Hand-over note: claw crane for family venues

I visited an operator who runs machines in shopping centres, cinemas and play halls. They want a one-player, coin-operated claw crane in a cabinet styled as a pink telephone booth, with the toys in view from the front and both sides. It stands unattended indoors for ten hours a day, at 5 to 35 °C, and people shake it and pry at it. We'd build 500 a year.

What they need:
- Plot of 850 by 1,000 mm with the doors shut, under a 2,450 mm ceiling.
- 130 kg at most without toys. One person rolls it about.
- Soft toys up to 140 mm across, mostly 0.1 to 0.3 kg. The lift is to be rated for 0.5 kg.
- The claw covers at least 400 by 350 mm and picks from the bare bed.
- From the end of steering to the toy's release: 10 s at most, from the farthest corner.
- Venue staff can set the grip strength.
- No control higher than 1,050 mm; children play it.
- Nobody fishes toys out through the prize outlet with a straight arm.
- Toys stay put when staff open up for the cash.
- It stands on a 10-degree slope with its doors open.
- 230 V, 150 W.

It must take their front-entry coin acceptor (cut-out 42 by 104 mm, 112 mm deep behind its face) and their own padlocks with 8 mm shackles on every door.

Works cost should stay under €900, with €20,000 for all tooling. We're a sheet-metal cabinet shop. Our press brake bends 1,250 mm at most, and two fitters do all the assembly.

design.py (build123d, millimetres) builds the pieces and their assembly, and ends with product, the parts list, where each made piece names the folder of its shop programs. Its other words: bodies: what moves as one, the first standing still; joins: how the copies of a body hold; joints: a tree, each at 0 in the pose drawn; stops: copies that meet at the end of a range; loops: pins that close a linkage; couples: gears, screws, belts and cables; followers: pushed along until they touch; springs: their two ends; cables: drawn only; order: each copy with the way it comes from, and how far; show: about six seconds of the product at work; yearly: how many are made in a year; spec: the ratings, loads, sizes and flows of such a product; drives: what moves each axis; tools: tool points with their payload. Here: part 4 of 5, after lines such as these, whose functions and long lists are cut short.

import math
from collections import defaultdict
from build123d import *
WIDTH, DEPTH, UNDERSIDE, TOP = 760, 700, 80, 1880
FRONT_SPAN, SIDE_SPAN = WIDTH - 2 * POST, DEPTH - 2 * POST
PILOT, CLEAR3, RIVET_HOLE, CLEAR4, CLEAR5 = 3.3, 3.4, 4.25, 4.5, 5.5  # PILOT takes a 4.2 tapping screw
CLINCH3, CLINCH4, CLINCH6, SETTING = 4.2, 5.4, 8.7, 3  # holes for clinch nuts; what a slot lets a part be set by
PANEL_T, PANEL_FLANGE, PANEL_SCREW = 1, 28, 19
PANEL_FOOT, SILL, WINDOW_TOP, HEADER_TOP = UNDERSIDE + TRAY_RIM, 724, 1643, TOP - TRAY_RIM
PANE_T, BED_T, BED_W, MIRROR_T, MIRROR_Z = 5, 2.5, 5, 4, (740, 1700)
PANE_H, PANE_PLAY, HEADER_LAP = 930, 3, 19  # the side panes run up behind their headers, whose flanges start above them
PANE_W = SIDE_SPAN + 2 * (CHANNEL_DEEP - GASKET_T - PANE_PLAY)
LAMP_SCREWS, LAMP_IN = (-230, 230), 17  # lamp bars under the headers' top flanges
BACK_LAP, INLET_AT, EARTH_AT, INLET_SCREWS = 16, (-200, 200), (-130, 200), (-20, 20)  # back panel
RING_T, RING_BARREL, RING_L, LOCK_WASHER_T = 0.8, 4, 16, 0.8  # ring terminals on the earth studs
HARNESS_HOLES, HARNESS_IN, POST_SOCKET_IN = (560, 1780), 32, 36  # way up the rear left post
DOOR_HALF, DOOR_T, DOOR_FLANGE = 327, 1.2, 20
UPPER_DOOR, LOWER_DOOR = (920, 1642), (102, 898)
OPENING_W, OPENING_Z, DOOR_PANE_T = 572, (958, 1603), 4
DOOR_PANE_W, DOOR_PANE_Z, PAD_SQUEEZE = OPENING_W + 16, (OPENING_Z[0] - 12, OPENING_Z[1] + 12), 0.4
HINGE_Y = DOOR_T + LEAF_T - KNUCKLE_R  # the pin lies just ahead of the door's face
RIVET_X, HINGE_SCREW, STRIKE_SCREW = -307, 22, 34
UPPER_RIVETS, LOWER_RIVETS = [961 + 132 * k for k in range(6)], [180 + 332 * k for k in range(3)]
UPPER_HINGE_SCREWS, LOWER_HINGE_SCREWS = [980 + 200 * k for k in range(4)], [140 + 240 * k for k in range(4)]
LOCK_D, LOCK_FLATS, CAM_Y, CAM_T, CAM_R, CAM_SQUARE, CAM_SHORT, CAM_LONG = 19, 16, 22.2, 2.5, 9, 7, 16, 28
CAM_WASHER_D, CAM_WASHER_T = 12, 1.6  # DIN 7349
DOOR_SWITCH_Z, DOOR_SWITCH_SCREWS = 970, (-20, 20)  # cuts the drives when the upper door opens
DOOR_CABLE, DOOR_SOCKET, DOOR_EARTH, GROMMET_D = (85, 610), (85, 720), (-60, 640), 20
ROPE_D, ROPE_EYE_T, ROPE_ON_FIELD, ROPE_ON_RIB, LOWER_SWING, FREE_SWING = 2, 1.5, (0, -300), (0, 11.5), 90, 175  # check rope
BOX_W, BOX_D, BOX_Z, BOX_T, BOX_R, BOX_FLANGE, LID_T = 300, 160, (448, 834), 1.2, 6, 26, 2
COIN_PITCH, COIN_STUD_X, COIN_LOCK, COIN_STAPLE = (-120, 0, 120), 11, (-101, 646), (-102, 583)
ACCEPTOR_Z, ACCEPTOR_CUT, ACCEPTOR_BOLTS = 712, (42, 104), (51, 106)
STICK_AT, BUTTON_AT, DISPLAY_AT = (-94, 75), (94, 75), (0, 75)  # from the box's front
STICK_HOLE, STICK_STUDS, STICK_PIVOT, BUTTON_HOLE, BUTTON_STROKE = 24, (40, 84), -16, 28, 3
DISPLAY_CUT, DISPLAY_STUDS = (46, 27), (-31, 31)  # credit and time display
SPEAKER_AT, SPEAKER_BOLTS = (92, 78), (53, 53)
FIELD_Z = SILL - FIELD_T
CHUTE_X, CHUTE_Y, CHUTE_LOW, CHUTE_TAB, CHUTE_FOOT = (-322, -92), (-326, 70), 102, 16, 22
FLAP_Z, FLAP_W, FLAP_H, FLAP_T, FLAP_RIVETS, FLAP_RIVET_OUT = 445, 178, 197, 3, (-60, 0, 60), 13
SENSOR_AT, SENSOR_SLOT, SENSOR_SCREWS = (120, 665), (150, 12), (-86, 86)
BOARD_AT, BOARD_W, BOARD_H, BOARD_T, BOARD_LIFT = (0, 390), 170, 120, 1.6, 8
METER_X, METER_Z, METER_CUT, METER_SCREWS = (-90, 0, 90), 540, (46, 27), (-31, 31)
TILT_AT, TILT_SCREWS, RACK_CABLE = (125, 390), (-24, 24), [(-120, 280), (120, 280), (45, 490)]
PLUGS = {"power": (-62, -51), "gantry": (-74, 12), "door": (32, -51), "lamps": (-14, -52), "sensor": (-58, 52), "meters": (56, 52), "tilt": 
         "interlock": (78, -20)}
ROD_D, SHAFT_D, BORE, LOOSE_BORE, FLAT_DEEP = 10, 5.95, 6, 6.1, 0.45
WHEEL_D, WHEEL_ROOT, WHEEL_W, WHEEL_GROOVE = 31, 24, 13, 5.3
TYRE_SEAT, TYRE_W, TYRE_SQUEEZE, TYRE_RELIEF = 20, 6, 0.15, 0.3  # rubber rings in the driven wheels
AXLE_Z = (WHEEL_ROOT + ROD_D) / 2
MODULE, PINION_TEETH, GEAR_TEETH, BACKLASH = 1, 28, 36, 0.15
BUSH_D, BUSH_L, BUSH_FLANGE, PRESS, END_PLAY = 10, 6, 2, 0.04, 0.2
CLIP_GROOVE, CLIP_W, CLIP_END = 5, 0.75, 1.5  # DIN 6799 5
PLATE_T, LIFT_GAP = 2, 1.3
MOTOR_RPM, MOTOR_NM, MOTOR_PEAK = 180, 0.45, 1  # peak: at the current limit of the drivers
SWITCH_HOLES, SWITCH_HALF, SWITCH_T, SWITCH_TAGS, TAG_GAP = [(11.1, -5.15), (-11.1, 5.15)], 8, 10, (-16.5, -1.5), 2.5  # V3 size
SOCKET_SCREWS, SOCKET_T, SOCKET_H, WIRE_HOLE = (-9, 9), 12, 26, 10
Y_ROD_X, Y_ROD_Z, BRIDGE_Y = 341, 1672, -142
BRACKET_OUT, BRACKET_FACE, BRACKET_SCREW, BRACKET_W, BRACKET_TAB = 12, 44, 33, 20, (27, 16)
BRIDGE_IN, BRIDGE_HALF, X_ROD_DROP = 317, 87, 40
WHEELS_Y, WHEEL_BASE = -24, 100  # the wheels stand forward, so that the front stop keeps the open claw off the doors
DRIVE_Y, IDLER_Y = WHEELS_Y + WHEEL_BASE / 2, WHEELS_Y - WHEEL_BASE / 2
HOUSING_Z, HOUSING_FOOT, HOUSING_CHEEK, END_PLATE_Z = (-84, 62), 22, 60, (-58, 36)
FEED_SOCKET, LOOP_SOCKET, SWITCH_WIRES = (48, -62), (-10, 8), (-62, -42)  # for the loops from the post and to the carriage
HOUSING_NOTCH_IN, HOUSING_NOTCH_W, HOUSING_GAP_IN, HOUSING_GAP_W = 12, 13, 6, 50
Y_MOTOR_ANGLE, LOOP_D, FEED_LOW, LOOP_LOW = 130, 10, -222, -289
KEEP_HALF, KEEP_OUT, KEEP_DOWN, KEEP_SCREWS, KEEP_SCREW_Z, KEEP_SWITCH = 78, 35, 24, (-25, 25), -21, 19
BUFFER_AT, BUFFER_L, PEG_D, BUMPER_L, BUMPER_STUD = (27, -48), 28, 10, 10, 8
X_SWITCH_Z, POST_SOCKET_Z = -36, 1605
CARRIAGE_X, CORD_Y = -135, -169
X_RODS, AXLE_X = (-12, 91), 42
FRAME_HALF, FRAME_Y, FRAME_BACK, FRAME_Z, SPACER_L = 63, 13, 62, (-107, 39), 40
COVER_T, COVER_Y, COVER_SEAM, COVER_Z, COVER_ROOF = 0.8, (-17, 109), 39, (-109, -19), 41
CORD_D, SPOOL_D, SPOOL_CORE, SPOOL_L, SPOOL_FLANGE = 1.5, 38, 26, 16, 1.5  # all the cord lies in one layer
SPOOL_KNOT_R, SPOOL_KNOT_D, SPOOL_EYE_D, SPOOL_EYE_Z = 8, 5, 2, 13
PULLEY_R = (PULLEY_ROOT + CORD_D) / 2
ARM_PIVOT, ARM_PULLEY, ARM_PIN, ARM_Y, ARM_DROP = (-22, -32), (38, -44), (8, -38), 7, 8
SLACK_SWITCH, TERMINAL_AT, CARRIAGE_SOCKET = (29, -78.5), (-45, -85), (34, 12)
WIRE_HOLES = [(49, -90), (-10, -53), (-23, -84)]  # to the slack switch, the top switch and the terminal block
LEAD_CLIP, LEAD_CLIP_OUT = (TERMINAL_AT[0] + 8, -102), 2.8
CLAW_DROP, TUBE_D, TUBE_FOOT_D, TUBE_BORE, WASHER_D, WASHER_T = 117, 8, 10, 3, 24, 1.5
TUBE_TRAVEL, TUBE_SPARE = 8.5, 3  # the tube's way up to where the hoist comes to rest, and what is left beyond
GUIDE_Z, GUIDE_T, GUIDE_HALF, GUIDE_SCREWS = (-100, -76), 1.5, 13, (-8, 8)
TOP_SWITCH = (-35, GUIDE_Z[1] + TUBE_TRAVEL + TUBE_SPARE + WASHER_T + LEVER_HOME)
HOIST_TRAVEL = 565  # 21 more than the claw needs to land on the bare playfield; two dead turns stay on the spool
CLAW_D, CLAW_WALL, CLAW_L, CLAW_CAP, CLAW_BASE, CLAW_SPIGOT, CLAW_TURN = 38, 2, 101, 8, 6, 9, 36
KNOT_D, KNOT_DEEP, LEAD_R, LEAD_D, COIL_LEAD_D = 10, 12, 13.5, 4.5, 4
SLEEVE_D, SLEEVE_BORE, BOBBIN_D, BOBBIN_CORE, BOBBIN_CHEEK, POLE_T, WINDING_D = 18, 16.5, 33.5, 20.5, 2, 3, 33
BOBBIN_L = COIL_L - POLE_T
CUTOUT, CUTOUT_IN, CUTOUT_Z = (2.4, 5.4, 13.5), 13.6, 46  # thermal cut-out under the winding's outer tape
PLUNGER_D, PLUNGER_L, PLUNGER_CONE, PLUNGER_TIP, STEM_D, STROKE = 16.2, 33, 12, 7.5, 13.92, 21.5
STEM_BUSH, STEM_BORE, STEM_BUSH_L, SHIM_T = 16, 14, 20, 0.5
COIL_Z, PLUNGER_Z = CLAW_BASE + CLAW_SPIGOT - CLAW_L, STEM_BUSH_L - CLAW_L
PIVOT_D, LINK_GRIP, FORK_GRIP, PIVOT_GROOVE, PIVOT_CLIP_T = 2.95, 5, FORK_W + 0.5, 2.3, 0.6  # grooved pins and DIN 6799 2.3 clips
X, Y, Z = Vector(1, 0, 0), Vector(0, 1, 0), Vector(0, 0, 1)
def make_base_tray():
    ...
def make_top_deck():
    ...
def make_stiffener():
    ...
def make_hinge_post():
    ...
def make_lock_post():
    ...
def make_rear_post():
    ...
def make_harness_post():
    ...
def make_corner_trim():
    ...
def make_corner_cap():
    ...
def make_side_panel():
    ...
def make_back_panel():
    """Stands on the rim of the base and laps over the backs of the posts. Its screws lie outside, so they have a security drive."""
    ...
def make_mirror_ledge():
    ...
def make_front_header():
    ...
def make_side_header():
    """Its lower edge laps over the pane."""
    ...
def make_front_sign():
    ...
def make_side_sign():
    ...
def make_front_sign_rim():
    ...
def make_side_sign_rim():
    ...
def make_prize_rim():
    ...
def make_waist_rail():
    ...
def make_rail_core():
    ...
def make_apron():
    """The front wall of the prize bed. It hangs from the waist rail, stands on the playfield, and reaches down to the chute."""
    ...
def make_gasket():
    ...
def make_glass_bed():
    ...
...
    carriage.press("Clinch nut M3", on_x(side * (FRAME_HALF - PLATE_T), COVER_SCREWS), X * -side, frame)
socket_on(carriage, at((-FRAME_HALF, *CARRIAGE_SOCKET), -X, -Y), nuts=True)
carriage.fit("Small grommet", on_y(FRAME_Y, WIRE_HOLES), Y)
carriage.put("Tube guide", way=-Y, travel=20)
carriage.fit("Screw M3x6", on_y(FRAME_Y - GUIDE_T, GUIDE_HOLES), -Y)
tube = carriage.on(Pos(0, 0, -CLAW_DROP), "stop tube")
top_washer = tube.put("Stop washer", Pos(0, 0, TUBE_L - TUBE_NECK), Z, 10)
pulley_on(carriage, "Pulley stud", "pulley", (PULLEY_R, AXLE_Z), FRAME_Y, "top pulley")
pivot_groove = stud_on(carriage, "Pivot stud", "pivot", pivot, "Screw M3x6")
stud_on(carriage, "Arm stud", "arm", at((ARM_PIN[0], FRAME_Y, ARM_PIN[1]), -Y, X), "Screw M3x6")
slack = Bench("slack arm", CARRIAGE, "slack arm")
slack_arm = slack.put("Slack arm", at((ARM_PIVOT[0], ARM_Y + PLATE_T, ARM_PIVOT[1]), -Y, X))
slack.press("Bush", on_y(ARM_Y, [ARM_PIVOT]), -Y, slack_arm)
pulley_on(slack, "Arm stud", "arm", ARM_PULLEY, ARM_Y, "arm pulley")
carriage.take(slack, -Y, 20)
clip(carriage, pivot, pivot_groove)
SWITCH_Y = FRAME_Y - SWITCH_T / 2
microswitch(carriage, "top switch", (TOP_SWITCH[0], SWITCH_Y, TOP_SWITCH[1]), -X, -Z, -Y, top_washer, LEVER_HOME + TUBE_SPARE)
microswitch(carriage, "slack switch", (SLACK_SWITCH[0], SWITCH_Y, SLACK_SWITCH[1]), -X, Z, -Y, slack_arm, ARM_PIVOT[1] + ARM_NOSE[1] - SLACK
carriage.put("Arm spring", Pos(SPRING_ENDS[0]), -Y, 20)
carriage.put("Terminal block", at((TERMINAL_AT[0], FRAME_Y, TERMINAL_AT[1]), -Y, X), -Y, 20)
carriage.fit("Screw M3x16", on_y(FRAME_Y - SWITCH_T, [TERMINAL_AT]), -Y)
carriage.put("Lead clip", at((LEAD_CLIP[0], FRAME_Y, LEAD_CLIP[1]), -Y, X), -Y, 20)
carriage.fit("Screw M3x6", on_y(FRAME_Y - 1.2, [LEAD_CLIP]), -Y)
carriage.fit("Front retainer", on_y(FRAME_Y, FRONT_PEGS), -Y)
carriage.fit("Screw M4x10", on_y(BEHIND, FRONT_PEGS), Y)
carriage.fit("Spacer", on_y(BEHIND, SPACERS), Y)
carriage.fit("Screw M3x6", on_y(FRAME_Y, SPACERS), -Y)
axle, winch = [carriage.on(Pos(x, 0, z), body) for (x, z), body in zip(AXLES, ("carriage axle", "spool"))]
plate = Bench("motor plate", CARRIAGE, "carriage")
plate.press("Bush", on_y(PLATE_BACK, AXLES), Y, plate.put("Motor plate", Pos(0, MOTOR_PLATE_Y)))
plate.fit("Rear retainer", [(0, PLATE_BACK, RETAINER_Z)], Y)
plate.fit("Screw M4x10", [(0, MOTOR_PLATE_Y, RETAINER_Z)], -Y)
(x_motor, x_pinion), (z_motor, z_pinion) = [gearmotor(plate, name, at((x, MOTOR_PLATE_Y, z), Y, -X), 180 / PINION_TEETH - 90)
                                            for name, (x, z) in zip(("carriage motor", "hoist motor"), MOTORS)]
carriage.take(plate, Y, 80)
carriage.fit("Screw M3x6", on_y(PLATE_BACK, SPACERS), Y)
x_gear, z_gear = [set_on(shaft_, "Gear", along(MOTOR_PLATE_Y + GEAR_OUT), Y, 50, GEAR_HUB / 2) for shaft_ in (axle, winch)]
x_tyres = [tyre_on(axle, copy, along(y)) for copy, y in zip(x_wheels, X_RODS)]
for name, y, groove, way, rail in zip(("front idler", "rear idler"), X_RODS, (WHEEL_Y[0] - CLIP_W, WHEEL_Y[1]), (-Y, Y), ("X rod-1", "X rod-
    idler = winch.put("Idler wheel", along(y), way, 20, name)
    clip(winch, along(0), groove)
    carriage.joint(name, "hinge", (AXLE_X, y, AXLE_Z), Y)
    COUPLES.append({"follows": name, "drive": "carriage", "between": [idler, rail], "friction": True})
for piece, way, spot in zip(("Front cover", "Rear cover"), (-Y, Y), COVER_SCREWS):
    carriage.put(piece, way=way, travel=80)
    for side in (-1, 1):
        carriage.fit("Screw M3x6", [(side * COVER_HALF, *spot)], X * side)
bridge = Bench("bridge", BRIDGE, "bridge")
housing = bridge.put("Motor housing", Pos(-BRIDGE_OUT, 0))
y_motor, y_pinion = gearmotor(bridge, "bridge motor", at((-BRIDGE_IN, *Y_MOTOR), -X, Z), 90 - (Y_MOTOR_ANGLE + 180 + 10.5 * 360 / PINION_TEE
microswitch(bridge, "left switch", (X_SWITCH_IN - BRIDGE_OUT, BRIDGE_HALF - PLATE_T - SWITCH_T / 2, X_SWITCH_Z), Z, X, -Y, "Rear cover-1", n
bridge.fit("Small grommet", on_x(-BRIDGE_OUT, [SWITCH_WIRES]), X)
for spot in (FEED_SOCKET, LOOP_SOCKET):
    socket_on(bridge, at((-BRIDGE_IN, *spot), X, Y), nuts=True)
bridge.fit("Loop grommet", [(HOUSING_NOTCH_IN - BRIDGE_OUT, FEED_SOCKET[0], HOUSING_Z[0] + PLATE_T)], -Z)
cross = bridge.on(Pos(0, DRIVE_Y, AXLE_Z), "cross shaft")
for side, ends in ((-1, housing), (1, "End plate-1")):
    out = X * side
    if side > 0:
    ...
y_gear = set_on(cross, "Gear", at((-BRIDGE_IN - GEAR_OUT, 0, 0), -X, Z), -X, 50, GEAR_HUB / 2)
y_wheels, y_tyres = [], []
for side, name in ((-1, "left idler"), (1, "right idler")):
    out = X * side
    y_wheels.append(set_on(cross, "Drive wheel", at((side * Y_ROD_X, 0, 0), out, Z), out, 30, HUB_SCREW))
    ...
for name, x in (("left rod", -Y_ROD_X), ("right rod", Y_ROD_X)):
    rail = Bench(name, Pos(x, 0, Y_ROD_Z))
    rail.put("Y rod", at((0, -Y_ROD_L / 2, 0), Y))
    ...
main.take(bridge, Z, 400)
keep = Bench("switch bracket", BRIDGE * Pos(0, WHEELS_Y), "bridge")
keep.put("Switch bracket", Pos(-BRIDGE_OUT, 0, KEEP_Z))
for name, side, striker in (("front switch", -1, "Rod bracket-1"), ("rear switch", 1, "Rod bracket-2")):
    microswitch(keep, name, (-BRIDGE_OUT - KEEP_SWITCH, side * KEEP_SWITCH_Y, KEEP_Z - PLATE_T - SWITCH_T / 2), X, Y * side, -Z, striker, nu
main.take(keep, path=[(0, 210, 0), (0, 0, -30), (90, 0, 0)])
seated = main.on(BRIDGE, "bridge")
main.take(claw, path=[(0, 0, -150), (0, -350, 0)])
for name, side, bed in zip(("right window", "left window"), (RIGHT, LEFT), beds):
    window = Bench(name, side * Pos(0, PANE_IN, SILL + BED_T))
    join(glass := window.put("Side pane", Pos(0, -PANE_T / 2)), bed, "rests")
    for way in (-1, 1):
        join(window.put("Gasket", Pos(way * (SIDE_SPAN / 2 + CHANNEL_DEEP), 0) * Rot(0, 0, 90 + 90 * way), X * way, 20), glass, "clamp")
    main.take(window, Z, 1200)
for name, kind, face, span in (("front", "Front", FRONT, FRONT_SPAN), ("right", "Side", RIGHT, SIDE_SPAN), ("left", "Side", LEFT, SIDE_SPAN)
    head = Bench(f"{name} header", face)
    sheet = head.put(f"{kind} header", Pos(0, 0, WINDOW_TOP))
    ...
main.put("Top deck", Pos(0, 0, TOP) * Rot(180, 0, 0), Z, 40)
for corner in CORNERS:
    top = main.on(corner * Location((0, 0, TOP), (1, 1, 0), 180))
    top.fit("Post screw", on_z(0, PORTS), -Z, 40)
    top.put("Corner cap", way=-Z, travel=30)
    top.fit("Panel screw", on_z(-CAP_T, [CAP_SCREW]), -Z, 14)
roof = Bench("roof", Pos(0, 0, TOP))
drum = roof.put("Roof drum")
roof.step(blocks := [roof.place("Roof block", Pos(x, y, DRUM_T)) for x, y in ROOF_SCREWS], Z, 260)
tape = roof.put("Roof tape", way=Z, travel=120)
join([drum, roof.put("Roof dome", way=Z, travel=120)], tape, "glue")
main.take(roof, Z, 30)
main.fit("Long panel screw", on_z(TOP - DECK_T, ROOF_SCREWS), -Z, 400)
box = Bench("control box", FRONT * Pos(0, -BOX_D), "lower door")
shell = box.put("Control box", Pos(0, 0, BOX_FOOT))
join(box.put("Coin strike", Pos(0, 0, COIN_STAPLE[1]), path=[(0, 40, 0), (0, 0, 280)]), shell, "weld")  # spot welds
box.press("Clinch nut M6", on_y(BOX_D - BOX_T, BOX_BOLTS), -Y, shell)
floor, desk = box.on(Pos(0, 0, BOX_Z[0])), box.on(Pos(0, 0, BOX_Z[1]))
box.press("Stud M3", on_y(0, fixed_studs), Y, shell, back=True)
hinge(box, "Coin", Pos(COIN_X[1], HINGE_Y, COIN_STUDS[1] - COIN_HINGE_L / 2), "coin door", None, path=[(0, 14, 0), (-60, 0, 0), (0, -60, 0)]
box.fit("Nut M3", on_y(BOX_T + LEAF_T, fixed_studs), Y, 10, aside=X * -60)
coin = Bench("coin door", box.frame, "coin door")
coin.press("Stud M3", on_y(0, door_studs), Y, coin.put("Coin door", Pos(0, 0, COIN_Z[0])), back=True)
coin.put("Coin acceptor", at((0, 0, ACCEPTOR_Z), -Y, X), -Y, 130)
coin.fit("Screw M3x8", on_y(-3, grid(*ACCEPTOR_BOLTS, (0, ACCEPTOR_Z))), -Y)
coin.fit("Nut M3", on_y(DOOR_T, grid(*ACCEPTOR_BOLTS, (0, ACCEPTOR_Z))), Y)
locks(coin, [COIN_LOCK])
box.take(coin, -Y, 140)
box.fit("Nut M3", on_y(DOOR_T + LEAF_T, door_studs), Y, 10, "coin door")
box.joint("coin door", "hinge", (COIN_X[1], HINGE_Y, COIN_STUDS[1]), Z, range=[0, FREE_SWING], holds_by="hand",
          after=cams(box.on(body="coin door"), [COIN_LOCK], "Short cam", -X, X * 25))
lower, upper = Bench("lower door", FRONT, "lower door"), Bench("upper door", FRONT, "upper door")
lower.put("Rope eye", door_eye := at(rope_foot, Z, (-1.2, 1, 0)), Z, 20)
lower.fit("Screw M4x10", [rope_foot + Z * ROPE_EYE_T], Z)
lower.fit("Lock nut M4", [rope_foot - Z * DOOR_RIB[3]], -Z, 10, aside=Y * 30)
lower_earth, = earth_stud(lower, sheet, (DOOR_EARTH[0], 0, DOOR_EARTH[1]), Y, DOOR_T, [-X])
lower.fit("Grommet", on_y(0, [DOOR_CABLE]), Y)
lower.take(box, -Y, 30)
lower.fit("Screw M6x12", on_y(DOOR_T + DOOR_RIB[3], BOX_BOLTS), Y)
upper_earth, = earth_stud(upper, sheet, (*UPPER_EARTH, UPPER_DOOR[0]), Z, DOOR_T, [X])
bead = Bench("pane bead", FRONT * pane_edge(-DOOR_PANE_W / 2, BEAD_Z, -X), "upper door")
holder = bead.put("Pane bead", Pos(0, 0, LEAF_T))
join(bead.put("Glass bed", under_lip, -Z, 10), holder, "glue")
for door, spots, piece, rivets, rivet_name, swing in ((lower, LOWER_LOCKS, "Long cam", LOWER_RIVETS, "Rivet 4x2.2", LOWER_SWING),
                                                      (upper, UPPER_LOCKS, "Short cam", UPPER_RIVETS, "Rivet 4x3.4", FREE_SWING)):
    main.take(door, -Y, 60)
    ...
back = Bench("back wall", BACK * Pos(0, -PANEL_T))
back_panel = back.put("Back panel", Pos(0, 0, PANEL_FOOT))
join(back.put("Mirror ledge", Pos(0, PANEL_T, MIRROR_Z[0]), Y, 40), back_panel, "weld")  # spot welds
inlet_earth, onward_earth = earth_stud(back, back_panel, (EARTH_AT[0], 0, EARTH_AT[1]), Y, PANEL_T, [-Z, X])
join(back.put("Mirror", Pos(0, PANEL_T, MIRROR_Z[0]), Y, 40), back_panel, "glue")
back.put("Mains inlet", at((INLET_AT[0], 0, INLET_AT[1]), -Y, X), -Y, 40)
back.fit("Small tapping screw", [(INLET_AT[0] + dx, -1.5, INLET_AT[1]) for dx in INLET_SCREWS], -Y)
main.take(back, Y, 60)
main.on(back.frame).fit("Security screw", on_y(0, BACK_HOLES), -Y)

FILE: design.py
# ---------------------------------------------------------------- Axes
BRIDGE_REACH, CARRIAGE_REACH = SIDE_SPAN / 2 - BRACKET_OUT - KEEP_HALF, BRIDGE_IN - BUMPER_L - FRAME_HALF
BRIDGE_RANGE = [y - WHEELS_Y - BRIDGE_Y for y in (-BRIDGE_REACH, BRIDGE_REACH)]
CARRIAGE_RANGE = [x - CARRIAGE_X for x in (BUFFER_L - CARRIAGE_REACH, CARRIAGE_REACH)]
CORD_R, CORD_RANGE = (SPOOL_CORE + CORD_D) / 2, [-TUBE_SPARE, HOIST_TRAVEL]
OVER_CHUTE = {"bridge": -40, "carriage": -75}  # elsewhere the claw lands before all the cord is out
main.joint("bridge", "slide", (0, BRIDGE_Y, Y_ROD_Z), Y, range=BRIDGE_RANGE)
bridge.joint("carriage", "slide", (CARRIAGE_X, BRIDGE_RODS[0][0], -X_ROD_DROP), X, range=CARRIAGE_RANGE)
bridge.joint("cross shaft", "hinge", (0, DRIVE_Y, AXLE_Z), -X)
carriage.joint("carriage axle", "hinge", (-AXLE_X, 0, AXLE_Z), Y)
carriage.joint("hoist", "hinge", (AXLE_X, 0, AXLE_Z), Y, "spool", range=[math.degrees(end / CORD_R) for end in CORD_RANGE], after=OVER_CHUTE)
carriage.joint("cord", "cord", (0, 0, AXLE_Z), -Z, "claw", range=CORD_RANGE, after=OVER_CHUTE)
carriage.joint("stop tube", "slide", (0, 0, GUIDE_Z[0]), -Z, range=[-TUBE_SPARE, TUBE_TRAVEL])
carriage.joint("slack arm", "hinge", (ARM_PIVOT[0], ARM_Y, ARM_PIVOT[1]), Y, range=[0, ARM_DROP], holds_by="load")
claw.joint("grip", "slide", (0, 0, PLUNGER_Z), Z, "plunger", range=[0, STROKE])
RATIO = GEAR_TEETH / PINION_TEETH
COUPLES += [
    {"follows": "cross shaft", "drive": "bridge", "between": [y_tyres[0], "Y rod-1"], "friction": True},
    {"follows": "carriage axle", "drive": "carriage", "between": [x_tyres[0], "X rod-1"], "friction": True},
    {"follows": "bridge motor", "drive": "cross shaft", "ratio": -RATIO, "between": [y_pinion, y_gear]},
    {"follows": "carriage motor", "drive": "carriage axle", "ratio": -RATIO, "between": [x_pinion, x_gear]},
    {"follows": "hoist motor", "drive": "hoist", "ratio": -RATIO, "between": [z_pinion, z_gear]},
    {"follows": "cord", "drive": "hoist", "ratio": math.radians(CORD_R), "drum": "Spool-1"}]
FOLLOWERS.insert(0, {"joint": "stop tube", "between": ["Stop tube-1", "Claw cap-1"], "toward": 1})
STOPS += [{"joint": "bridge", "at": end, "between": ["Switch bracket-1", f"Rod bracket-{k}"]} for k, end in enumerate(BRIDGE_RANGE, 1)]
STOPS += [{"joint": "carriage", "at": end, "between": [frame, f"Bumper-{k}"]} for k, end in enumerate(CARRIAGE_RANGE, 1)]
STOPS += [{"joint": "grip", "at": 0, "between": ["Plunger-1", "Stem bush-1"]},
          {"joint": "grip", "at": STROKE, "between": ["Plunger-1", "Pole shim-1"]},
          {"joint": "stop tube", "at": -TUBE_SPARE, "between": ["Stop tube-1", "Tube guide-1"]},
          {"joint": "stop tube", "at": TUBE_TRAVEL, "between": [top_washer, "Tube guide-1"]}]
STOPS += [{"joint": "slack arm", "at": end, "between": [slack_arm, "Arm stud-1"]} for end in (0, ARM_DROP)]


def geared(joint, motor, slip=None):
    """Torque and speed after the spur stage (85% efficient); or force and speed at the wheels, whose tyres slip at the force given."""
    gain, per_turn = 0.85 * RATIO * (2000 / WHEEL_ROOT if slip else 1), math.pi * WHEEL_ROOT if slip else 360
    rated, peak = [round(min(torque * gain, slip or math.inf), 2) for torque in (MOTOR_NM, MOTOR_PEAK)]
    return {"joint": joint, "by": motor, "rated": rated, "peak": peak, "speed": round(MOTOR_RPM / RATIO * per_turn / 60)}


DRIVES = [geared("bridge", y_motor, 36), geared("carriage", x_motor, 9), geared("hoist", z_motor),
          # The pull rises from 11 N open to 50 N shut; rated is that at half stroke
          {"joint": "grip", "by": [winding, "Plunger-1"], "rated": 24, "peak": 50, "speed": 90}]

# ---------------------------------------------------------------- Cables
CABLES, WIRE_D = [], 1.5
GREY, BLACK, WHITE, RED, EARTH = "#45434a rubber", "black rubber", "white rubber", "red rubber", "#9ac43c rubber"


def cable(d, finish, *legs):
    """Each leg is a bench and the corners of its way there. Corners are rounded at a little over three diameters."""
    through = []
    for bench, corners in legs:
        p = [Vector(q) for q in corners]
        ways = [(b - a).normalized() for a, b in zip(p, p[1:])]
        stations = [(p[0], ways[0])]
        for corner, a, b in zip(p[1:], ways, ways[1:]):
            cut = 3.2 * d * math.tan(math.radians(a.get_angle(b)) / 2)
            stations += [(corner - a * cut, a), (corner + b * cut, b)]
        through += held(bench, stations + [(p[-1], ways[-1])])
    CABLES.append({"d": d, "finish": finish, "through": through})


def pair(finish, bench, corners, spread):
    """The two wires of a motor or switch run side by side, and part at the last leg but one for its two tags."""
    for side, colour in ((-1, BLACK), (1, finish)):
        way = [Vector(q) + Vector(1, 1, 1) * (0.55 * side) for q in corners[:-2]]
        cable(WIRE_D, colour, (bench, way + [Vector(q) + spread * side for q in corners[-2:]]))


def held(bench, stations):
    return [[bench.body, bench.point(*spot), bench.way(Vector(way).normalized())] for spot, way in stations]


def hanging(d, finish, *legs):
    """A cable that hangs in curves: each leg is a bench, and the spots and headings that the cable has there."""
    CABLES.append({"d": d, "finish": finish, "through": [station for leg in legs for station in held(*leg)]})


def plug(name, dx=0):
    """The top of a plug on the main board."""
    return Vector(board.point(PLUGS[name][0] + dx, PLUGS[name][1], BOARD_T + 9))


# The cord runs from its knot in the spool under the arm's pulley, over the top pulley and down to its knot in the claw.
(spool_x, spool_z), (arm_x, arm_z) = AXLES[1], ARM_PULLEY
hanging(CORD_D, "red nylon",
        (carriage, [((spool_x, SPOOL_Y + SPOOL_EYE_Z, spool_z - SPOOL_KNOT_R), -Z), ((spool_x - 2, SPOOL_Y + SPOOL_EYE_Z, spool_z - CORD_R), -X),
                    ((spool_x - CORD_R, 5, spool_z), Z), ((spool_x, 2.5, spool_z + CORD_R), X), ((spool_x + CORD_R, 0, spool_z), -Z),
                    ((arm_x + PULLEY_R, 0, arm_z), (-1, 0, -7)), ((arm_x, 0, arm_z - PULLEY_R), -X), ((arm_x - PULLEY_R, 0, arm_z), (-1, 0, 7)),
                    ((2 * PULLEY_R, 0, AXLE_Z), (-1, 0, 7)), ((PULLEY_R, 0, AXLE_Z + PULLEY_R), -X), ((0, 0, AXLE_Z), -Z)]),
        (claw, [((0, 0, KNOT_DEEP - CLAW_CAP - CLAW_SPIGOT), -Z)]))

# Mains, earth and 24 V
inlet = Vector(back.point(INLET_AT[0], 30, INLET_AT[1]))
left_way, right_way, meter_way = [Vector(rack.point(x, 0, z)) for x, z in RACK_CABLE]
mains_in, dc_out = [Vector(supply.point(91, y, 20)) for y in (30, -30)]
cable(6, BLACK, (main, [inlet, inlet - Y * 60, right_way + Y * 80, right_way - Y * 70, mains_in - Y * 50, mains_in]))
cable(2.5, EARTH, (main, [inlet - Z * 14, inlet - Z * 14 - Y * 20, inlet_earth[0] + (0, -40, -8), inlet_earth[0] - Z * 8, inlet_earth[1]]))
cable(2.5, EARTH, (main, [*onward_earth[::-1], (0, 260, 130), to_back[0] + Y * 20, to_back[1]]))
for start, end in zip((to_right, to_left), side_earth):
    cable(2.5, EARTH, (main, [*start[::-1], (0.85 * end[1].X, start[1].Y, end[1].Z), end[0] + Y * 70, end[1]]))
post_side, door_side = 4 - FRONT_SPAN / 2, upper_earth[1]
cable(2.5, EARTH, (main, [side_earth[2][1], side_earth[2][0] - Y * 170, (post_side, -280, 130), (post_side, -312, 160),
                          (post_side, -312, door_side.Z + 22), (post_side + 14, -330, door_side.Z + 22)]),
      (main.on(body="upper door"), [door_side + (-10, 3, 22), door_side + (30, 3, 22), door_side + X * 30, door_side]))
cable(5, RED, (main, [dc_out, dc_out - Y * 70, plug("power") - Y * 60, plug("power")]))

# Up the rear left post, to the gantry's socket and to the lamps
post_x, post_y = -FRONT_SPAN / 2, DEPTH / 2 - HARNESS_IN
low, high = HARNESS_HOLES
post_socket = Vector(POST_SOCKET_IN - WIDTH / 2, SIDE_SPAN / 2, POST_SOCKET_Z)
cable(8, GREY, (main, [plug("gantry"), plug("gantry") - Y * 60, left_way + (0, -78, 2.5), left_way + (0, 400, 2.5),
                       (post_x + 120, post_y + 1, low + 2), (post_x - 21, post_y + 1, low + 2),
                       post_socket + (0, 25, -400), post_socket + (0, 25, 0), post_socket - Y]))
lamps = [Vector(main.on(face).point(x, LAMP_IN, HEADER_TOP - PANEL_T - 7)) for face in (LEFT, FRONT, RIGHT) for x in (-210, 210)]
cable(3.5, WHITE, (main, [plug("lamps"), plug("lamps") - Y * 30, left_way + (0, -40, -4), left_way + (0, 390, -4),
                          (post_x + 120, post_y - 3, low - 3.5), (post_x - 27, post_y - 3, low - 3.5),
                          (post_x - 27, post_y - 11, low + 200), (post_x - 27, post_y - 11, high - 100), (post_x - 20, post_y, high),
                          (post_x + 20, post_y, high), (post_x + 20, post_y - 60, high + 20), lamps[0] - Z * 30, lamps[0]]))
for start, end in (lamps[1:3], lamps[3:5]):
    corner = Vector(math.copysign(FRONT_SPAN / 2 - 10, start.X), 10 - SIDE_SPAN / 2, start.Z - 25)
    cable(3.5, WHITE, (main, [start, start - Z * 25, corner, end - Z * 25, end]))

# Sensor, tilt switch and meters
eye, tilt = Vector(sensor.point(0, 0, 14)), Vector(rack.point(TILT_AT[0], -20, TILT_AT[1]))
cable(3, BLACK, (main, [plug("sensor"), plug("sensor") - Y * 35, eye + X * 50, eye]))
cable(3, BLACK, (main, [plug("tilt"), plug("tilt") - Y * 20, tilt - Y * 18, tilt]))
# To the upper door's switch, through the gap between the playfield and the lock post
cutoff = Vector(front.point(FRONT_SPAN / 2 - 8, STRIKE_SCREW + 4, DOOR_SWITCH_Z - 15))
cable(5, BLACK, (main, [plug("interlock"), plug("interlock") - Y * 60, (cutoff.X, cutoff.Y, FIELD_Z - 14), cutoff]))
for k, (x, deep) in enumerate(zip(METER_X, (40, 40, 20))):
    tail, lane = Vector(rack.point(x, deep, METER_Z)), meter_way + X * 3.5 * (k - 1)
    cable(3, BLACK, (main, [plug("meters", 3.5 * (k - 1)), plug("meters", 3.5 * (k - 1)) - Y * 20, lane - Y * 37, lane + Y * 65,
                            tail + Y * (65 - deep), tail]))

# Past the foot of the chute and up along the hinge to the lower door, and on into the control box
door_in, door_socket = Vector(DOOR_CABLE[0], 0, DOOR_CABLE[1]), Vector(DOOR_SOCKET[0], -SOCKET_T / 2, DOOR_SOCKET[1])
hinge_x, floor_z, lane_y = 22 - DOOR_HALF, LOWER_DOOR[0] + 14, CHUTE_Y[0] - 11
cable(6, GREY, (main, [plug("door"), plug("door") - Y * 50, (plug("door").X, -225, floor_z), (CHUTE_X[1] + 32, lane_y, floor_z),
                       (hinge_x, lane_y, floor_z), (hinge_x, lane_y, 170)]),
      (lower, [(hinge_x, 12, 540), (hinge_x, 12, door_in.Z), door_in + (-120, 12, 0), door_in + (-45, 40, 0), door_in + Y * 30, door_in - Y * 30,
               door_socket + (0, 0, -45), door_socket - Z * SOCKET_H / 2]))
cable(2.5, EARTH, (main, [*to_door[::-1], (-45, 0, floor_z - 8), (-45, lane_y + 5, floor_z - 8), (hinge_x - 7, lane_y + 5, floor_z - 8),
                          (hinge_x - 7, lane_y, 170)]),
      (lower, [(hinge_x - 7, 12, 540), (hinge_x - 7, 12, DOOR_EARTH[1]), (DOOR_EARTH[0] - 60, 12, DOOR_EARTH[1])]),
      (main.on(body="lower door"), lower_earth))
box_y, desk_z = -BOX_D, BOX_Z[1] - LID_T
for k, (end, way) in enumerate((((STICK_AT[0] + 27, box_y + STICK_AT[1], desk_z - 28), X), ((DISPLAY_AT[0], box_y + DISPLAY_AT[1], desk_z - 18), -Z),
                                ((BUTTON_AT[0], box_y + BUTTON_AT[1], BOX_Z[1] - 48), -Z))):
    start = door_socket + (3.5 * (k - 1), 0, SOCKET_H / 2)
    cable(3, BLACK, (lower, [start, start + Z * (45 - 12 * k), *([start + (-110, -20, 55)] if k == 0 else []), Vector(end) + way * 22, end]))
start, horn = door_socket + (0, -SOCKET_T / 2, 5), Vector(SPEAKER_AT[0], box_y + SPEAKER_AT[1], BOX_FOOT + 28)
cable(3, BLACK, (lower, [start, start - Y * 50, horn + Z * 60, horn]))
start, acceptor = door_socket + (0, -SOCKET_T / 2, -5), Vector(ACCEPTOR_CUT[0] / 2 - 1, 25, ACCEPTOR_Z - 20)
cable(3, BLACK, (lower, [start, start - Y * 30, start + (25, -40, -60)]),
      (coin, [acceptor + (70, 10, -130), acceptor + (30, 0, -130), acceptor + X * 30, acceptor]))

# The check rope hangs in a U under the playfield, and is taut when the lower door stands open
mouth = Pos(RING_L, 0, RING_BARREL / 2)
field_end, door_end = (field_eye * mouth).position, (FRONT * door_eye * mouth).position
door_axis = Axis((-DOOR_HALF, HINGE_Y - DEPTH / 2, 0), -Z)
ROPE_L = (door_end.rotate(door_axis, LOWER_SWING) - field_end).length
rope_low = (field_end.Z + door_end.Z - ROPE_L) / 2 + 20
hanging(ROPE_D, "stainless steel", (main, [(field_end, (-1, -1.2, 0)), (field_end + (-12, -10, -16), -Z)]),
        (main.on(body="lower door"), [((-66, -320, rope_low + 22), -Z), ((-44, -318, rope_low), X), ((-22, -316, rope_low + 22), Z),
                                      (door_end + (-11, 9, -12), Z), (door_end, (1.2, -1, 0))]))

# The two sheathed loops, post to bridge and bridge to carriage, keep bends of 7.5 diameters at the far ends of their axes
LOOP_X, side_x = HOUSING_NOTCH_IN - BRIDGE_OUT, -FRAME_HALF - SOCKET_T / 2 - 1
(feed_y, feed_z), (loop_y, loop_z) = FEED_SOCKET, LOOP_SOCKET
hanging(LOOP_D, GREY, (main, [(post_socket + (0, -SOCKET_T / 2 - 1, -SOCKET_H / 2), -Z), ((-340, 250, Y_ROD_Z + FEED_LOW + 45), (0, -1, -1)),
                              ((-328, 100, Y_ROD_Z + FEED_LOW), -Y), ((-314, -45, Y_ROD_Z + FEED_LOW + 45), (0, -1, 1))]),
        (bridge, [((LOOP_X, feed_y + 2, HOUSING_Z[0] - 12), (0, -1, 3)), ((LOOP_X, feed_y, HOUSING_Z[0] + 2), Z),
                  ((LOOP_X, feed_y, feed_z - SOCKET_H / 2), Z)]))
hanging(LOOP_D, GREY, (bridge, [((LOOP_X, loop_y, loop_z - SOCKET_H / 2), -Z), ((LOOP_X, loop_y, LOOP_LOW + 64), -Z), ((LOOP_X + 52, 0, LOOP_LOW), X)]),
        (carriage, [((side_x, CARRIAGE_SOCKET[0], LOOP_LOW + 64 + X_ROD_DROP), Z), ((side_x, CARRIAGE_SOCKET[0], CARRIAGE_SOCKET[1] - SOCKET_H / 2), Z)]))

# On the bridge
wall_x, plug_half, (wire_y, wire_z), (tag_u, tag_v) = SOCKET_T / 2 + 2 - BRIDGE_IN, 5.75, SWITCH_WIRES, SWITCH_TAGS
tail = Vector(14.5 - BRIDGE_IN, Y_MOTOR[0] + MOTOR_END - 2, Y_MOTOR[1])
cable(7, GREY, (bridge, [(wall_x, feed_y, feed_z + SOCKET_H / 2), (wall_x, feed_y, -20), (wall_x, loop_y + 30, loop_z - 4),
                         (wall_x, loop_y + plug_half, loop_z - 4)]))
pair(RED, bridge, [(wall_x, loop_y - plug_half, loop_z), (tail.X, -40, loop_z), (tail.X, tail.Y - 8, loop_z), tail - Y * 8, tail], Z * MOTOR_TAG)
tag = Vector(X_SWITCH_IN - BRIDGE_OUT + tag_v, BRIDGE_HALF - PLATE_T - SWITCH_T / 2, X_SWITCH_Z + tag_u)
pair(WHITE, bridge, [(wall_x, feed_y + plug_half, feed_z - 4), (wall_x, tag.Y, feed_z - 4), (tag.X, tag.Y, feed_z - 4), tag], X * TAG_GAP)
for side in (-1, 1):
    tag = Vector(tag_u + 1.5 - BRIDGE_OUT - KEEP_SWITCH, WHEELS_Y + side * (KEEP_SWITCH_Y + tag_v), KEEP_Z - PLATE_T - SWITCH_T / 2 - 1.5)
    out_z, lane = loop_z - 8 + 1.5 * side, wire_z - 1.4 * side
    way = [(wall_x, loop_y - plug_half, out_z), (wall_x, wire_y, out_z), (wall_x, wire_y, lane), (-BRIDGE_OUT - 10, wire_y, lane)]
    pair(WHITE, bridge, [*way, *([(-BRIDGE_OUT - 16, tag.Y - 20, lane)] if side > 0 else []), tag - Z * 10 - X, tag], Y * TAG_GAP)

# In the carriage: two motors, two switches, and the terminal block of the coiled lead
entry, tag_z = Vector(-FRAME_HALF, *CARRIAGE_SOCKET), MOTORS[0][1] + MOTOR_END - 2
slack_hole, top_hole, terminal_hole = [Vector(x, 22, z) for x, z in WIRE_HOLES]
slack_tag, top_tag = [Vector(x - tag_u, SWITCH_Y, z + way * tag_v) for (x, z), way in ((SLACK_SWITCH, 1), (TOP_SWITCH, -1))]
terminal = Vector(TERMINAL_AT[0] + 8.5, SWITCH_Y, TERMINAL_AT[1])
ends = [(RED, X * MOTOR_TAG, [(-18, 40.5, -103), (-AXLE_X, 40.5, -103), (-AXLE_X, 40.5, tag_z)]),
        (RED, X * MOTOR_TAG, [(-15, 40.5, -103), (AXLE_X, 40.5, -103), (AXLE_X, 40.5, tag_z)]),
        (WHITE, Z * TAG_GAP, [(-5, 22, slack_hole.Z), slack_hole, slack_hole - Y * 10, slack_tag + (5.5, -4, -4), slack_tag]),
        (WHITE, Z * TAG_GAP, [top_hole, (top_hole.X, SWITCH_Y, top_tag.Z), top_tag]),
        (RED, Z * TAG_GAP, [terminal_hole, (terminal_hole.X, SWITCH_Y, terminal.Z), terminal])]
for k, (finish, spread, corners) in enumerate(ends):
    lane = entry + Vector(0, 0, 2.5).rotate(Axis.X, 72 * k)
    pair(finish, carriage, [lane, lane + X * 8, lane + (20, 0, -5), (Vector(corners[0]).X, lane.Y, lane.Z - 5), *corners], spread)

# The coiled twin lead hangs in a U behind the claw, and pulls out as the claw goes down.
LEAD_COIL_R, LEAD_PITCH, clip_y = 7, 4.5, FRAME_Y - LEAD_CLIP_OUT
lead_x, lead_hole = TERMINAL_AT[0], Vector(LEAD_R, 0, -CLAW_DROP).rotate(Axis.Z, CLAW_TURN)
lead_way = Edge.make_spline([(lead_x, 6, -120), (lead_x - 7, 24, -190), (-27, 48, -226), (0, 46, -198), (4, 38, -128)], [-Z, Z])
lead_turns, cutout_top = round(lead_way.length / LEAD_PITCH), CUTOUT_Z + CUTOUT[2]
for side in (-1, 1):
    beside, coils = side * WIRE_D / 2, []
    for k in range(4 * lead_turns + 1):
        centre, ahead = lead_way @ (k / 4 / lead_turns), lead_way % (k / 4 / lead_turns)
        out = Vector(1, -1, 0).cross(ahead).normalized().rotate(Axis((0, 0, 0), ahead), 90 * k)
        coils.append((centre + out * LEAD_COIL_R + ahead * beside, ahead.cross(out) * LEAD_COIL_R + ahead * LEAD_PITCH / (2 * math.pi)))
    hole, third = lead_hole + Z.cross(lead_hole).normalized() * beside, len(coils) // 3
    hanging(WIRE_D, WHITE, (carriage, [((lead_x + TAG_GAP * side, clip_y, TERMINAL_AT[1] - 8), -Z),
                                       *(((lead_x + beside, clip_y, z), -Z) for z in (LEAD_CLIP[1] + 3, COVER_Z[0])), *coils[:third]]),
            (carriage.on(body="claw"), [*coils[third:], (hole + (4, 7, 5.5), (-1, -1.7, 0)), (hole, -Z),
                                        (hole - Z * (CLAW_CAP + CLAW_SPIGOT + POLE_T + BOBBIN_CHEEK - 1), -Z)]),
            (coil, [((CUTOUT_IN + 1.2, 1.2, cutout_top) if side > 0 else (CUTOUT_IN - 0.8, -0.8, BOBBIN_L - BOBBIN_CHEEK), -Z)]))
# One core ends on the winding and the other on the cut-out, whose second lead closes the circuit
hanging(0.8, WHITE, (coil, [((CUTOUT_IN + 1.6, -1.4, cutout_top), Z), ((CUTOUT_IN, -2, cutout_top + 2), -X)]))

def copies(piece, shape):
    return [where * shape for where in PLACES[piece]]


if __name__ == "__main__":
    assembly = Compound(children=[
        *copies("Base tray", make_base_tray()),  # Base tray
        *copies("Top deck", make_top_deck()),  # Top deck
        *copies("Stiffener", make_stiffener()),  # Stiffener
        *copies("Hinge post", make_hinge_post()),  # Hinge post
        *copies("Lock post", make_lock_post()),  # Lock post
        *copies("Rear post", make_rear_post()),  # Rear post
        *copies("Harness post", make_harness_post()),  # Harness post
        *copies("Corner trim", make_corner_trim()),  # Corner trim
        *copies("Corner cap", make_corner_cap()),  # Corner cap
        *copies("Side panel", make_side_panel()),  # Side panel
        *copies("Back panel", make_back_panel()),  # Back panel
        *copies("Mirror ledge", make_mirror_ledge()),  # Mirror ledge
        *copies("Front header", make_front_header()),  # Front header
        *copies("Side header", make_side_header()),  # Side header
        *copies("Waist rail", make_waist_rail()),  # Waist rail
        *copies("Rail core", make_rail_core()),  # Rail core
        *copies("Door rib", make_door_rib()),  # Door rib
        *copies("Front sign", make_front_sign()),  # Front sign
        *copies("Side sign", make_side_sign()),  # Side sign
        *copies("Front sign rim", make_front_sign_rim()),  # Front sign rim
        *copies("Side sign rim", make_side_sign_rim()),  # Side sign rim
        *copies("Prize rim", make_prize_rim()),  # Prize rim
        *copies("Gasket", make_gasket()),  # Gasket
        *copies("Glass bed", make_glass_bed()),  # Glass bed
        *copies("Roof drum", make_roof_drum()),  # Roof drum
        *copies("Roof dome", make_roof_dome()),  # Roof dome
        *copies("Roof block", make_roof_block()),  # Roof block
        *copies("Upper door", make_upper_door()),  # Upper door
        *copies("Lower door", make_lower_door()),  # Lower door
        *copies("Short cam", make_short_cam()),  # Short cam
        *copies("Long cam", make_long_cam()),  # Long cam
        *copies("Keeper", make_keeper()),  # Keeper
        *copies("Staple", make_staple()),  # Staple
        *copies("Control box", make_control_box()),  # Control box
        *copies("Control top", make_control_top()),  # Control top
        *copies("Control floor", make_control_floor()),  # Control floor
        *copies("Coin door", make_coin_door()),  # Coin door
        *copies("Coin strike", make_coin_strike()),  # Coin strike
        *copies("Cash box", make_cash_box()),  # Cash box
        *copies("Playfield", make_playfield()),  # Playfield
        *copies("Fence", make_fence()),  # Fence
        *copies("Chute front", make_chute_front()),  # Chute front
        *copies("Chute back", make_chute_back()),  # Chute back
        *copies("Chute floor", make_chute_floor()),  # Chute floor
        *copies("Baffle", make_baffle()),  # Baffle
        *copies("Prize flap", make_prize_flap()),  # Prize flap
        *copies("Electrics panel", make_electrics_panel()),  # Electrics panel
        *copies("Main board", make_main_board()),  # Main board
        *copies("Y rod", make_y_rod()),  # Y rod
        *copies("X rod", make_x_rod()),  # X rod
        *copies("Rod bracket", make_rod_bracket()),  # Rod bracket
        *copies("Motor housing", make_motor_housing()),  # Motor housing
        *copies("End plate", make_end_plate()),  # End plate
        *copies("Switch bracket", make_switch_bracket()),  # Switch bracket
        *copies("Lift bracket", make_lift_bracket()),  # Lift bracket
        *copies("Cross shaft", make_cross_shaft()),  # Cross shaft
        *copies("Drive axle", make_drive_axle()),  # Drive axle
        *copies("Spool shaft", make_spool_shaft()),  # Spool shaft
        *copies("Drive wheel", make_drive_wheel()),  # Drive wheel
        *copies("Band wheel", make_band_wheel()),  # Band wheel
        *copies("Idler wheel", make_idler_wheel()),  # Idler wheel
        *copies("Pinion", make_pinion()),  # Pinion
        *copies("Gear", make_gear()),  # Gear
        *copies("Spool", make_spool()),  # Spool
        *copies("Pulley", make_pulley()),  # Pulley
        *copies("Wheel stud", make_wheel_stud()),  # Wheel stud
        *copies("Pulley stud", make_pulley_stud()),  # Pulley stud
        *copies("Arm stud", make_arm_stud()),  # Arm stud
        *copies("Pivot stud", make_pivot_stud()),  # Pivot stud
        *copies("Front retainer", make_front_retainer()),  # Front retainer
        *copies("Rear retainer", make_rear_retainer()),  # Rear retainer
        *copies("Buffer", make_buffer()),  # Buffer
        *copies("Carriage frame", make_carriage_frame()),  # Carriage frame
        *copies("Motor plate", make_motor_plate()),  # Motor plate
        *copies("Front cover", make_front_cover()),  # Front cover
        *copies("Rear cover", make_rear_cover()),  # Rear cover
        *copies("Slack arm", make_slack_arm()),  # Slack arm
        *copies("Tube guide", make_tube_guide()),  # Tube guide
        *copies("Stop tube", make_stop_tube()),  # Stop tube
        *copies("Stop washer", make_stop_washer()),  # Stop washer
        *copies("Tube spring", make_tube_spring()),  # Tube spring
        *copies("Arm spring", make_arm_spring()),  # Arm spring
        *copies("Claw cap", make_claw_cap()),  # Claw cap
        *copies("Claw base", make_claw_base()),  # Claw base
        *copies("Claw tube", make_claw_tube()),  # Claw tube
        *copies("Coil bobbin", make_coil_bobbin()),  # Coil bobbin
        *copies("Guide sleeve", make_guide_sleeve()),  # Guide sleeve
        *copies("Pole piece", make_pole_piece()),  # Pole piece
        *copies("Plunger", make_plunger()),  # Plunger
        *copies("Link collar", make_link_collar()),  # Link collar
        *copies("Finger hub", make_finger_hub()),  # Finger hub
        *copies("Link", make_link()),  # Link
        *copies("Finger", make_finger()),  # Finger
        *copies("Apron", make_apron()),  # Apron
        *copies("Prize sleeve", make_prize_sleeve()),  # Prize sleeve
        *copies("Pane clip", make_pane_clip()),  # Pane clip
        *copies("Pane bead", make_pane_bead()),  # Pane bead
        *copies("Clip pad", make_clip_pad()),  # Clip pad
        *copies("Side pane", pane(PANE_W, PANE_H, PANE_T)),  # Side pane
        *copies("Door pane", pane(DOOR_PANE_W, DOOR_PANE_Z[1] - DOOR_PANE_Z[0], DOOR_PANE_T)),  # Door pane
        *copies("Mirror", pane(FRONT_SPAN - 8, MIRROR_Z[1] - MIRROR_Z[0], MIRROR_T)),  # Mirror
        *copies("Roof tape", roof_tape()),  # Roof tape
        *copies("Caster plate", caster_plate()),  # Caster plate
        *copies("Caster fork", caster_fork()),  # Caster fork
        *copies("Caster hub", caster_hub()),  # Caster hub
        *copies("Caster tread", caster_tread()),  # Caster tread
        *copies("Upper hinge", post_leaf(UPPER_DOOR, UPPER_HINGE_SCREWS)),  # Upper hinge
        *copies("Upper hinge leaf", door_leaf(UPPER_DOOR, UPPER_RIVETS)),  # Upper hinge leaf
        *copies("Lower hinge", post_leaf(LOWER_DOOR, LOWER_HINGE_SCREWS)),  # Lower hinge
        *copies("Lower hinge leaf", door_leaf(LOWER_DOOR, LOWER_RIVETS)),  # Lower hinge leaf
        *copies("Coin hinge", flat_leaf(COIN_HINGE_L, True, COIN_STUD_X, COIN_PITCH, CLEAR3)),  # Coin hinge
        *copies("Coin hinge leaf", flat_leaf(COIN_HINGE_L, False, COIN_STUD_X, COIN_PITCH, CLEAR3)),  # Coin hinge leaf
        *copies("Flap hinge", flat_leaf(FLAP_HINGE_L, True, FLAP_RIVET_OUT, FLAP_RIVETS, 4.1)),  # Flap hinge
        *copies("Flap hinge leaf", flat_leaf(FLAP_HINGE_L, False, FLAP_RIVET_OUT, FLAP_RIVETS, 4.1)),  # Flap hinge leaf
        *copies("Lock barrel", lock_barrel()),  # Lock barrel
        *copies("Lock plug", lock_plug()),  # Lock plug
        *copies("Lock nut", nut(LOCK_D, 22, 3)),  # Lock nut
        *copies("Cam washer", sleeve([(CAM_WASHER_D, 0, CAM_WASHER_T)], 4.3)),  # Cam washer
        *copies("Coin acceptor", coin_acceptor()),  # Coin acceptor
        *copies("Joystick base", stick_base()),  # Joystick base
        *copies("Joystick lever", stick_lever()),  # Joystick lever
        *copies("Joystick knob", stick_knob()),  # Joystick knob
        *copies("Dust washer", sleeve([(46, 0, 2.5)], 17)),  # Dust washer
        *copies("Button", button_body()),  # Button
        *copies("Button plunger", button_plunger()),  # Button plunger
        *copies("Button nut", sleeve([(36, 0, 6)], BUTTON_HOLE)),  # Button nut
        *copies("Display", eared((45.5, 26.5, 18), LID_T, DISPLAY_STUDS, CLEAR3)),  # Display
        *copies("Speaker", speaker()),  # Speaker
        *copies("Prize sensor", eared((160, 24, 14), 0, SENSOR_SCREWS, 3.2)),  # Prize sensor
        *copies("Tilt switch", eared((36, 24, 20), 0, TILT_SCREWS, 3.2)),  # Tilt switch
        *copies("Meter", eared((45, 26, 3), 40, METER_SCREWS, 3.2)),  # Meter
        *copies("Voltmeter", eared((45, 26, 3), 20, METER_SCREWS, 3.2)),  # Voltmeter
        *copies("Grip knob", sleeve([(10, 0, 7), (6, 7, 10), (16, 10, 22)])),  # Grip knob
        *copies("Door switch", door_switch()),  # Door switch
        *copies("Lamp bar", eared((450, 14, 7), 0, LAMP_SCREWS, 3.2)),  # Lamp bar
        *copies("Mains inlet", eared((27, 47, 4), 30, INLET_SCREWS, 3.2)),  # Mains inlet
        *copies("Power supply", power_supply()),  # Power supply
        *copies("Grommet", sleeve([(22, -2, 0), (GROMMET_D, 0, DOOR_T), (26, DOOR_T, DOOR_T + 2)], 14)),  # Grommet
        *copies("Small grommet", sleeve([(13, -1.5, 0), (WIRE_HOLE, 0, PLATE_T), (13, PLATE_T, PLATE_T + 1.5)], 7.5)),  # Small grommet
        *copies("Ring terminal", ring_terminal(RING_T)),  # Ring terminal
        *copies("Lock washer", sleeve([(8, 0, LOCK_WASHER_T)], 4.3)),  # Lock washer
        *copies("Spring anchor", spring_anchor()),  # Spring anchor
        *copies("Rope eye", ring_terminal(ROPE_EYE_T)),  # Rope eye
        *copies("Loop grommet", sleeve([(16, -1.5, 0), (HOUSING_NOTCH_W, 0, PLATE_T), (16, PLATE_T, PLATE_T + 1.5)], LOOP_D)),  # Loop grommet
        *copies("Lead clip", lead_clip()),  # Lead clip
        *copies("Lead bush", sleeve([(LEAD_D + 0.1, -6, 0), (6, 0, 1)], 3)),  # Lead bush
        *copies("Lead sleeve", sleeve([(COIL_LEAD_D + 0.1, 0, POLE_T)], 3.1)),  # Lead sleeve
        *copies("Tyre", sleeve([(WHEEL_ROOT + 2 * TYRE_SQUEEZE, -TYRE_W / 2, TYRE_W / 2)], TYRE_SEAT - 0.2)),  # Tyre
        *copies("Stem bush", sleeve([(STEM_BUSH + PRESS, 0, STEM_BUSH_L)], STEM_BORE)),  # Stem bush
        *copies("Pole shim", sleeve([(7, 0, SHIM_T)], 3.2)),  # Pole shim
        *copies("Gearmotor", gearmotor_case()),  # Gearmotor
        *copies("Gearmotor shaft", gearmotor_shaft()),  # Gearmotor shaft

        *copies("Microswitch", switch_body()),  # Microswitch
        *copies("Microswitch lever", switch_lever()),  # Microswitch lever
        *copies("Bumper stud", sleeve([(PEG_D, 0, 1.5), (4, -BUMPER_STUD, 0)])),  # Bumper stud
        *copies("Bumper", sleeve([(PEG_D, 1.5, BUMPER_L)])),  # Bumper
        *copies("Socket", socket()),  # Socket
        *copies("Terminal block", terminal_block()),  # Terminal block
        *copies("Coil winding", coil_winding()),  # Coil winding
        *copies("Thermal cut-out", thermal_cutout()),  # Thermal cut-out
        *copies("Drive band", drive_band()),  # Drive band
        *copies("Bush", sleeve([(BUSH_D + PRESS, BUSH_FLANGE - BUSH_L, 0), (14, 0, BUSH_FLANGE)], BORE)),  # Bush
        *copies("Shaft collar", shaft_collar()),  # Shaft collar
        *copies("Spacer", nut(3, 5.5, SPACER_L)),  # Spacer
        *copies("Panel screw", screw("TAPPING", 4.2, 9.5)),  # Panel screw
        *copies("Long panel screw", screw("TAPPING", 4.2, 13)),  # Long panel screw
        *copies("Small tapping screw", screw("TAPPING", 2.9, 6.5)),  # Small tapping screw
        *copies("Security screw", security_screw()),  # Security screw
        *copies("Post screw", screw("TAPPING", 6.3, 25)),  # Post screw
        *copies("Screw M3x6", screw("ISO7045", 3, 6)),  # Screw M3x6
        *copies("Screw M3x8", screw("ISO7045", 3, 8)),  # Screw M3x8
        *copies("Screw M3x16", screw("ISO7045", 3, 16)),  # Screw M3x16
        *copies("Screw M4x6", screw("ISO7045", 4, 6)),  # Screw M4x6
        *copies("Screw M4x10", screw("ISO7045", 4, 10)),  # Screw M4x10
        *copies("Screw M4x20", screw("ISO7045", 4, 20)),  # Screw M4x20
        *copies("Screw M5x12", screw("ISO7045", 5, 12)),  # Screw M5x12
        *copies("Screw M6x12", screw("ISO7380", 6, 12)),  # Screw M6x12
        *copies("Set screw M3x4", set_screw(3, 4)),  # Set screw M3x4
        *copies("Set screw M3x8", set_screw(3, 8)),  # Set screw M3x8
        *copies("Set screw M4x5", set_screw(4, 5)),  # Set screw M4x5
        *copies("Lock nut M3", lock_nut(3, 5.5, 2.4, 4)),  # Lock nut M3
        *copies("Lock nut M4", lock_nut(4, 7, 3.2, 5)),  # Lock nut M4
        *copies("Clinch nut M3", sleeve([(CLINCH3, -0.9, 0), (6.3, 0, 1.5)], 3)),  # Clinch nut M3
        *copies("Clinch nut M4", sleeve([(CLINCH4, -0.9, 0), (7.9, 0, 2)], 4)),  # Clinch nut M4
        *copies("Nut M3", nut(3, 5.5, 2.4)),  # Nut M3
        *copies("Nut M4", nut(4, 7, 3.2)),  # Nut M4
        *copies("Clinch nut M6", sleeve([(CLINCH6, -0.9, 0), (11, 0, 4)], 6)),  # Clinch nut M6
        *copies("Standoff", sleeve([(4.2, 0, BOARD_LIFT)], 3)),  # Standoff
        *copies("Stud M3", sleeve([(3, 0, 8)])),  # Stud M3
        *copies("Stud M4", sleeve([(4, 0, 10)])),  # Stud M4
        *copies("E-clip", e_clip(CLIP_GROOVE, 11, 0.7)),  # E-clip
        *copies("Pivot clip", e_clip(PIVOT_GROOVE, 6, PIVOT_CLIP_T)),  # Pivot clip
        *copies("Rivet 4x2", rivet(4, 2)),  # Rivet 4x2
        *copies("Rivet 4x2.2", rivet(4, 2.2)),  # Rivet 4x2.2
        *copies("Rivet 4x3.4", rivet(4, 3.4)),  # Rivet 4x3.4
        *copies("Finger pin", pivot_pin(FORK_GRIP)),  # Finger pin
        *copies("Link pin", pivot_pin(LINK_GRIP)),  # Link pin
    ])

PINK, ROSE, WHITE_PLASTIC, ZINC = "#ee82c8 paint", "#ec4f98 paint", "#f2f2f6 plastic", "zinc steel"
STEEL, GALVANISED, BAR, SHAFTING = "steel DC01", "galvanised steel DX51D", "free-cutting steel 11SMnPb30", "stainless steel 303"
EXTRUSION, ACETAL = "aluminium 6063-T6", "acetal (POM)"
CASTER, LOCK, JOYSTICK = "swivel caster 65 mm with wheel brake, 60 kg", "tubular cam lock 19 mm", "four-way arcade joystick with microswitches and centring spring"
BUTTON, BUMPER = "arcade push button 48 mm with microswitch and spring", "rubber bumper 10 x 10 with stud M4 x 8"
MICROSWITCH = "microswitch 28 x 16 x 10 with 42 mm hinge lever, 5 A, operating force 0.2 N"
GEARMOTOR = "DC motor 24 V 20 W with self-locking worm gearbox, 180 rpm, 0.45 N m"


def made(piece, material, finish):
    return {piece: {"folder": piece.lower().replace(" ", "_"), "material": material, "finish": finish}}


def bought(name, finish, material, grams=None, **words):
    return {"bought": name, "finish": finish, "material": material, **({"grams": grams} if grams else {}), **words}


def thread(d, pitch, start, end, male=False, spot=(0, 0)):
    return {"male": male, "d": d, "pitch": pitch, "from": [*spot, start], "to": [*spot, end]}


product = {
    "name": "Telephone-booth claw crane",
    "yearly": 500,
    "pieces": {
        **made("Base tray", STEEL, PINK),
        **made("Top deck", STEEL, PINK),
        **made("Stiffener", STEEL, PINK),
        **made("Hinge post", EXTRUSION, PINK),
        **made("Lock post", EXTRUSION, PINK),
        **made("Rear post", EXTRUSION, PINK),
        **made("Harness post", EXTRUSION, PINK),
        **made("Corner trim", "PVC", "#d9dae6 plastic"),
        **made("Corner cap", "ABS", WHITE_PLASTIC),
        **made("Side panel", STEEL, PINK),
        **made("Back panel", STEEL, PINK),
        **made("Mirror ledge", STEEL, PINK),
        **made("Front header", STEEL, PINK),
        **made("Side header", STEEL, PINK),
        **made("Waist rail", STEEL, PINK),
        **made("Rail core", "mild steel S235", PINK),
        **made("Door rib", STEEL, PINK),
        **made("Front sign", "acrylic", WHITE_PLASTIC),
        **made("Side sign", "acrylic", WHITE_PLASTIC),
        **made("Front sign rim", "acrylic", "#e662c8 plastic"),
        **made("Side sign rim", "acrylic", "#e662c8 plastic"),
        **made("Prize rim", "acrylic", WHITE_PLASTIC),
        **made("Gasket", "rubber EPDM", "grey rubber"),
        **made("Glass bed", "rubber EPDM", "grey rubber"),
        **made("Roof drum", "ABS", "#ee82cc plastic"),
        **made("Roof dome", "ABS", "#ee82cc plastic"),
        **made("Roof block", "ABS", WHITE_PLASTIC),
        **made("Upper door", STEEL, PINK),
        **made("Lower door", STEEL, PINK),
        **made("Short cam", STEEL, ZINC),
        **made("Long cam", STEEL, ZINC),
        **made("Keeper", STEEL, ZINC),
        **made("Staple", STEEL, ZINC),
        **made("Control box", STEEL, ROSE),
        **made("Control top", STEEL, ROSE),
        **made("Control floor", STEEL, ROSE),
        **made("Coin door", STEEL, "#e9eaf2 paint"),
        **made("Coin strike", STEEL, ROSE),
        **made("Cash box", GALVANISED, ZINC),
        **made("Playfield", "MDF", "white paint"),
        **made("Fence", "acrylic", "clear"),
        **made("Chute front", STEEL, PINK),
        **made("Chute back", STEEL, PINK),
        **made("Chute floor", STEEL, PINK),
        **made("Baffle", STEEL, PINK),
        **made("Prize flap", "acrylic", "#dc74ba plastic"),
        **made("Electrics panel", GALVANISED, ZINC),
        **made("Main board", "FR4", "green plastic"),
        **made("Y rod", "steel C45", "chrome"),
        **made("X rod", "steel C45", "chrome"),
        **made("Rod bracket", STEEL, ZINC),
        **made("Motor housing", STEEL, "#3c3a3e paint"),
        **made("End plate", STEEL, "#3c3a3e paint"),
        **made("Switch bracket", STEEL, ZINC),
        **made("Lift bracket", STEEL, ZINC),
        **made("Cross shaft", SHAFTING, "stainless steel"),
        **made("Drive axle", SHAFTING, "stainless steel"),
        **made("Spool shaft", SHAFTING, "stainless steel"),
        **made("Drive wheel", ACETAL, WHITE_PLASTIC),
        **made("Band wheel", ACETAL, WHITE_PLASTIC),
        **made("Idler wheel", ACETAL, WHITE_PLASTIC),
        **made("Pinion", "brass C360", "brass"),
        **made("Gear", ACETAL, WHITE_PLASTIC),
        **made("Spool", ACETAL, WHITE_PLASTIC),
        **made("Pulley", ACETAL, WHITE_PLASTIC),
        **made("Wheel stud", BAR, ZINC),
        **made("Pulley stud", BAR, ZINC),
        **made("Arm stud", BAR, ZINC),
        **made("Pivot stud", BAR, ZINC),
        **made("Front retainer", "PA6", WHITE_PLASTIC),
        **made("Rear retainer", "PA6", WHITE_PLASTIC),
        **made("Buffer", "PA6", WHITE_PLASTIC),
        **made("Carriage frame", STEEL, ZINC),
        **made("Motor plate", STEEL, ZINC),
        **made("Front cover", "stainless steel 304", "chrome"),
        **made("Rear cover", "stainless steel 304", "chrome"),
        **made("Slack arm", STEEL, ZINC),
        **made("Tube guide", STEEL, ZINC),
        **made("Stop tube", "brass C360", "brass"),
        **made("Stop washer", STEEL, ZINC),
        **made("Tube spring", "stainless steel 304", "stainless steel"),
        **made("Arm spring", "stainless steel 304", "stainless steel"),
        **made("Claw cap", "aluminium 6061-T6", "aluminium"),
        **made("Claw base", BAR, "chrome"),
        **made("Claw tube", "mild steel S235", "chrome"),
        **made("Coil bobbin", "PA6", WHITE_PLASTIC),
        **made("Guide sleeve", "brass C260", "brass"),
        **made("Pole piece", BAR, ZINC),
        **made("Plunger", BAR, "chrome"),
        **made("Link collar", "aluminium 6061-T6", "aluminium"),
        **made("Finger hub", "aluminium 6061-T6", "aluminium"),
        **made("Link", STEEL, "chrome"),
        **made("Finger", "cold-heading steel C10C", "chrome"),
        **made("Apron", STEEL, PINK),
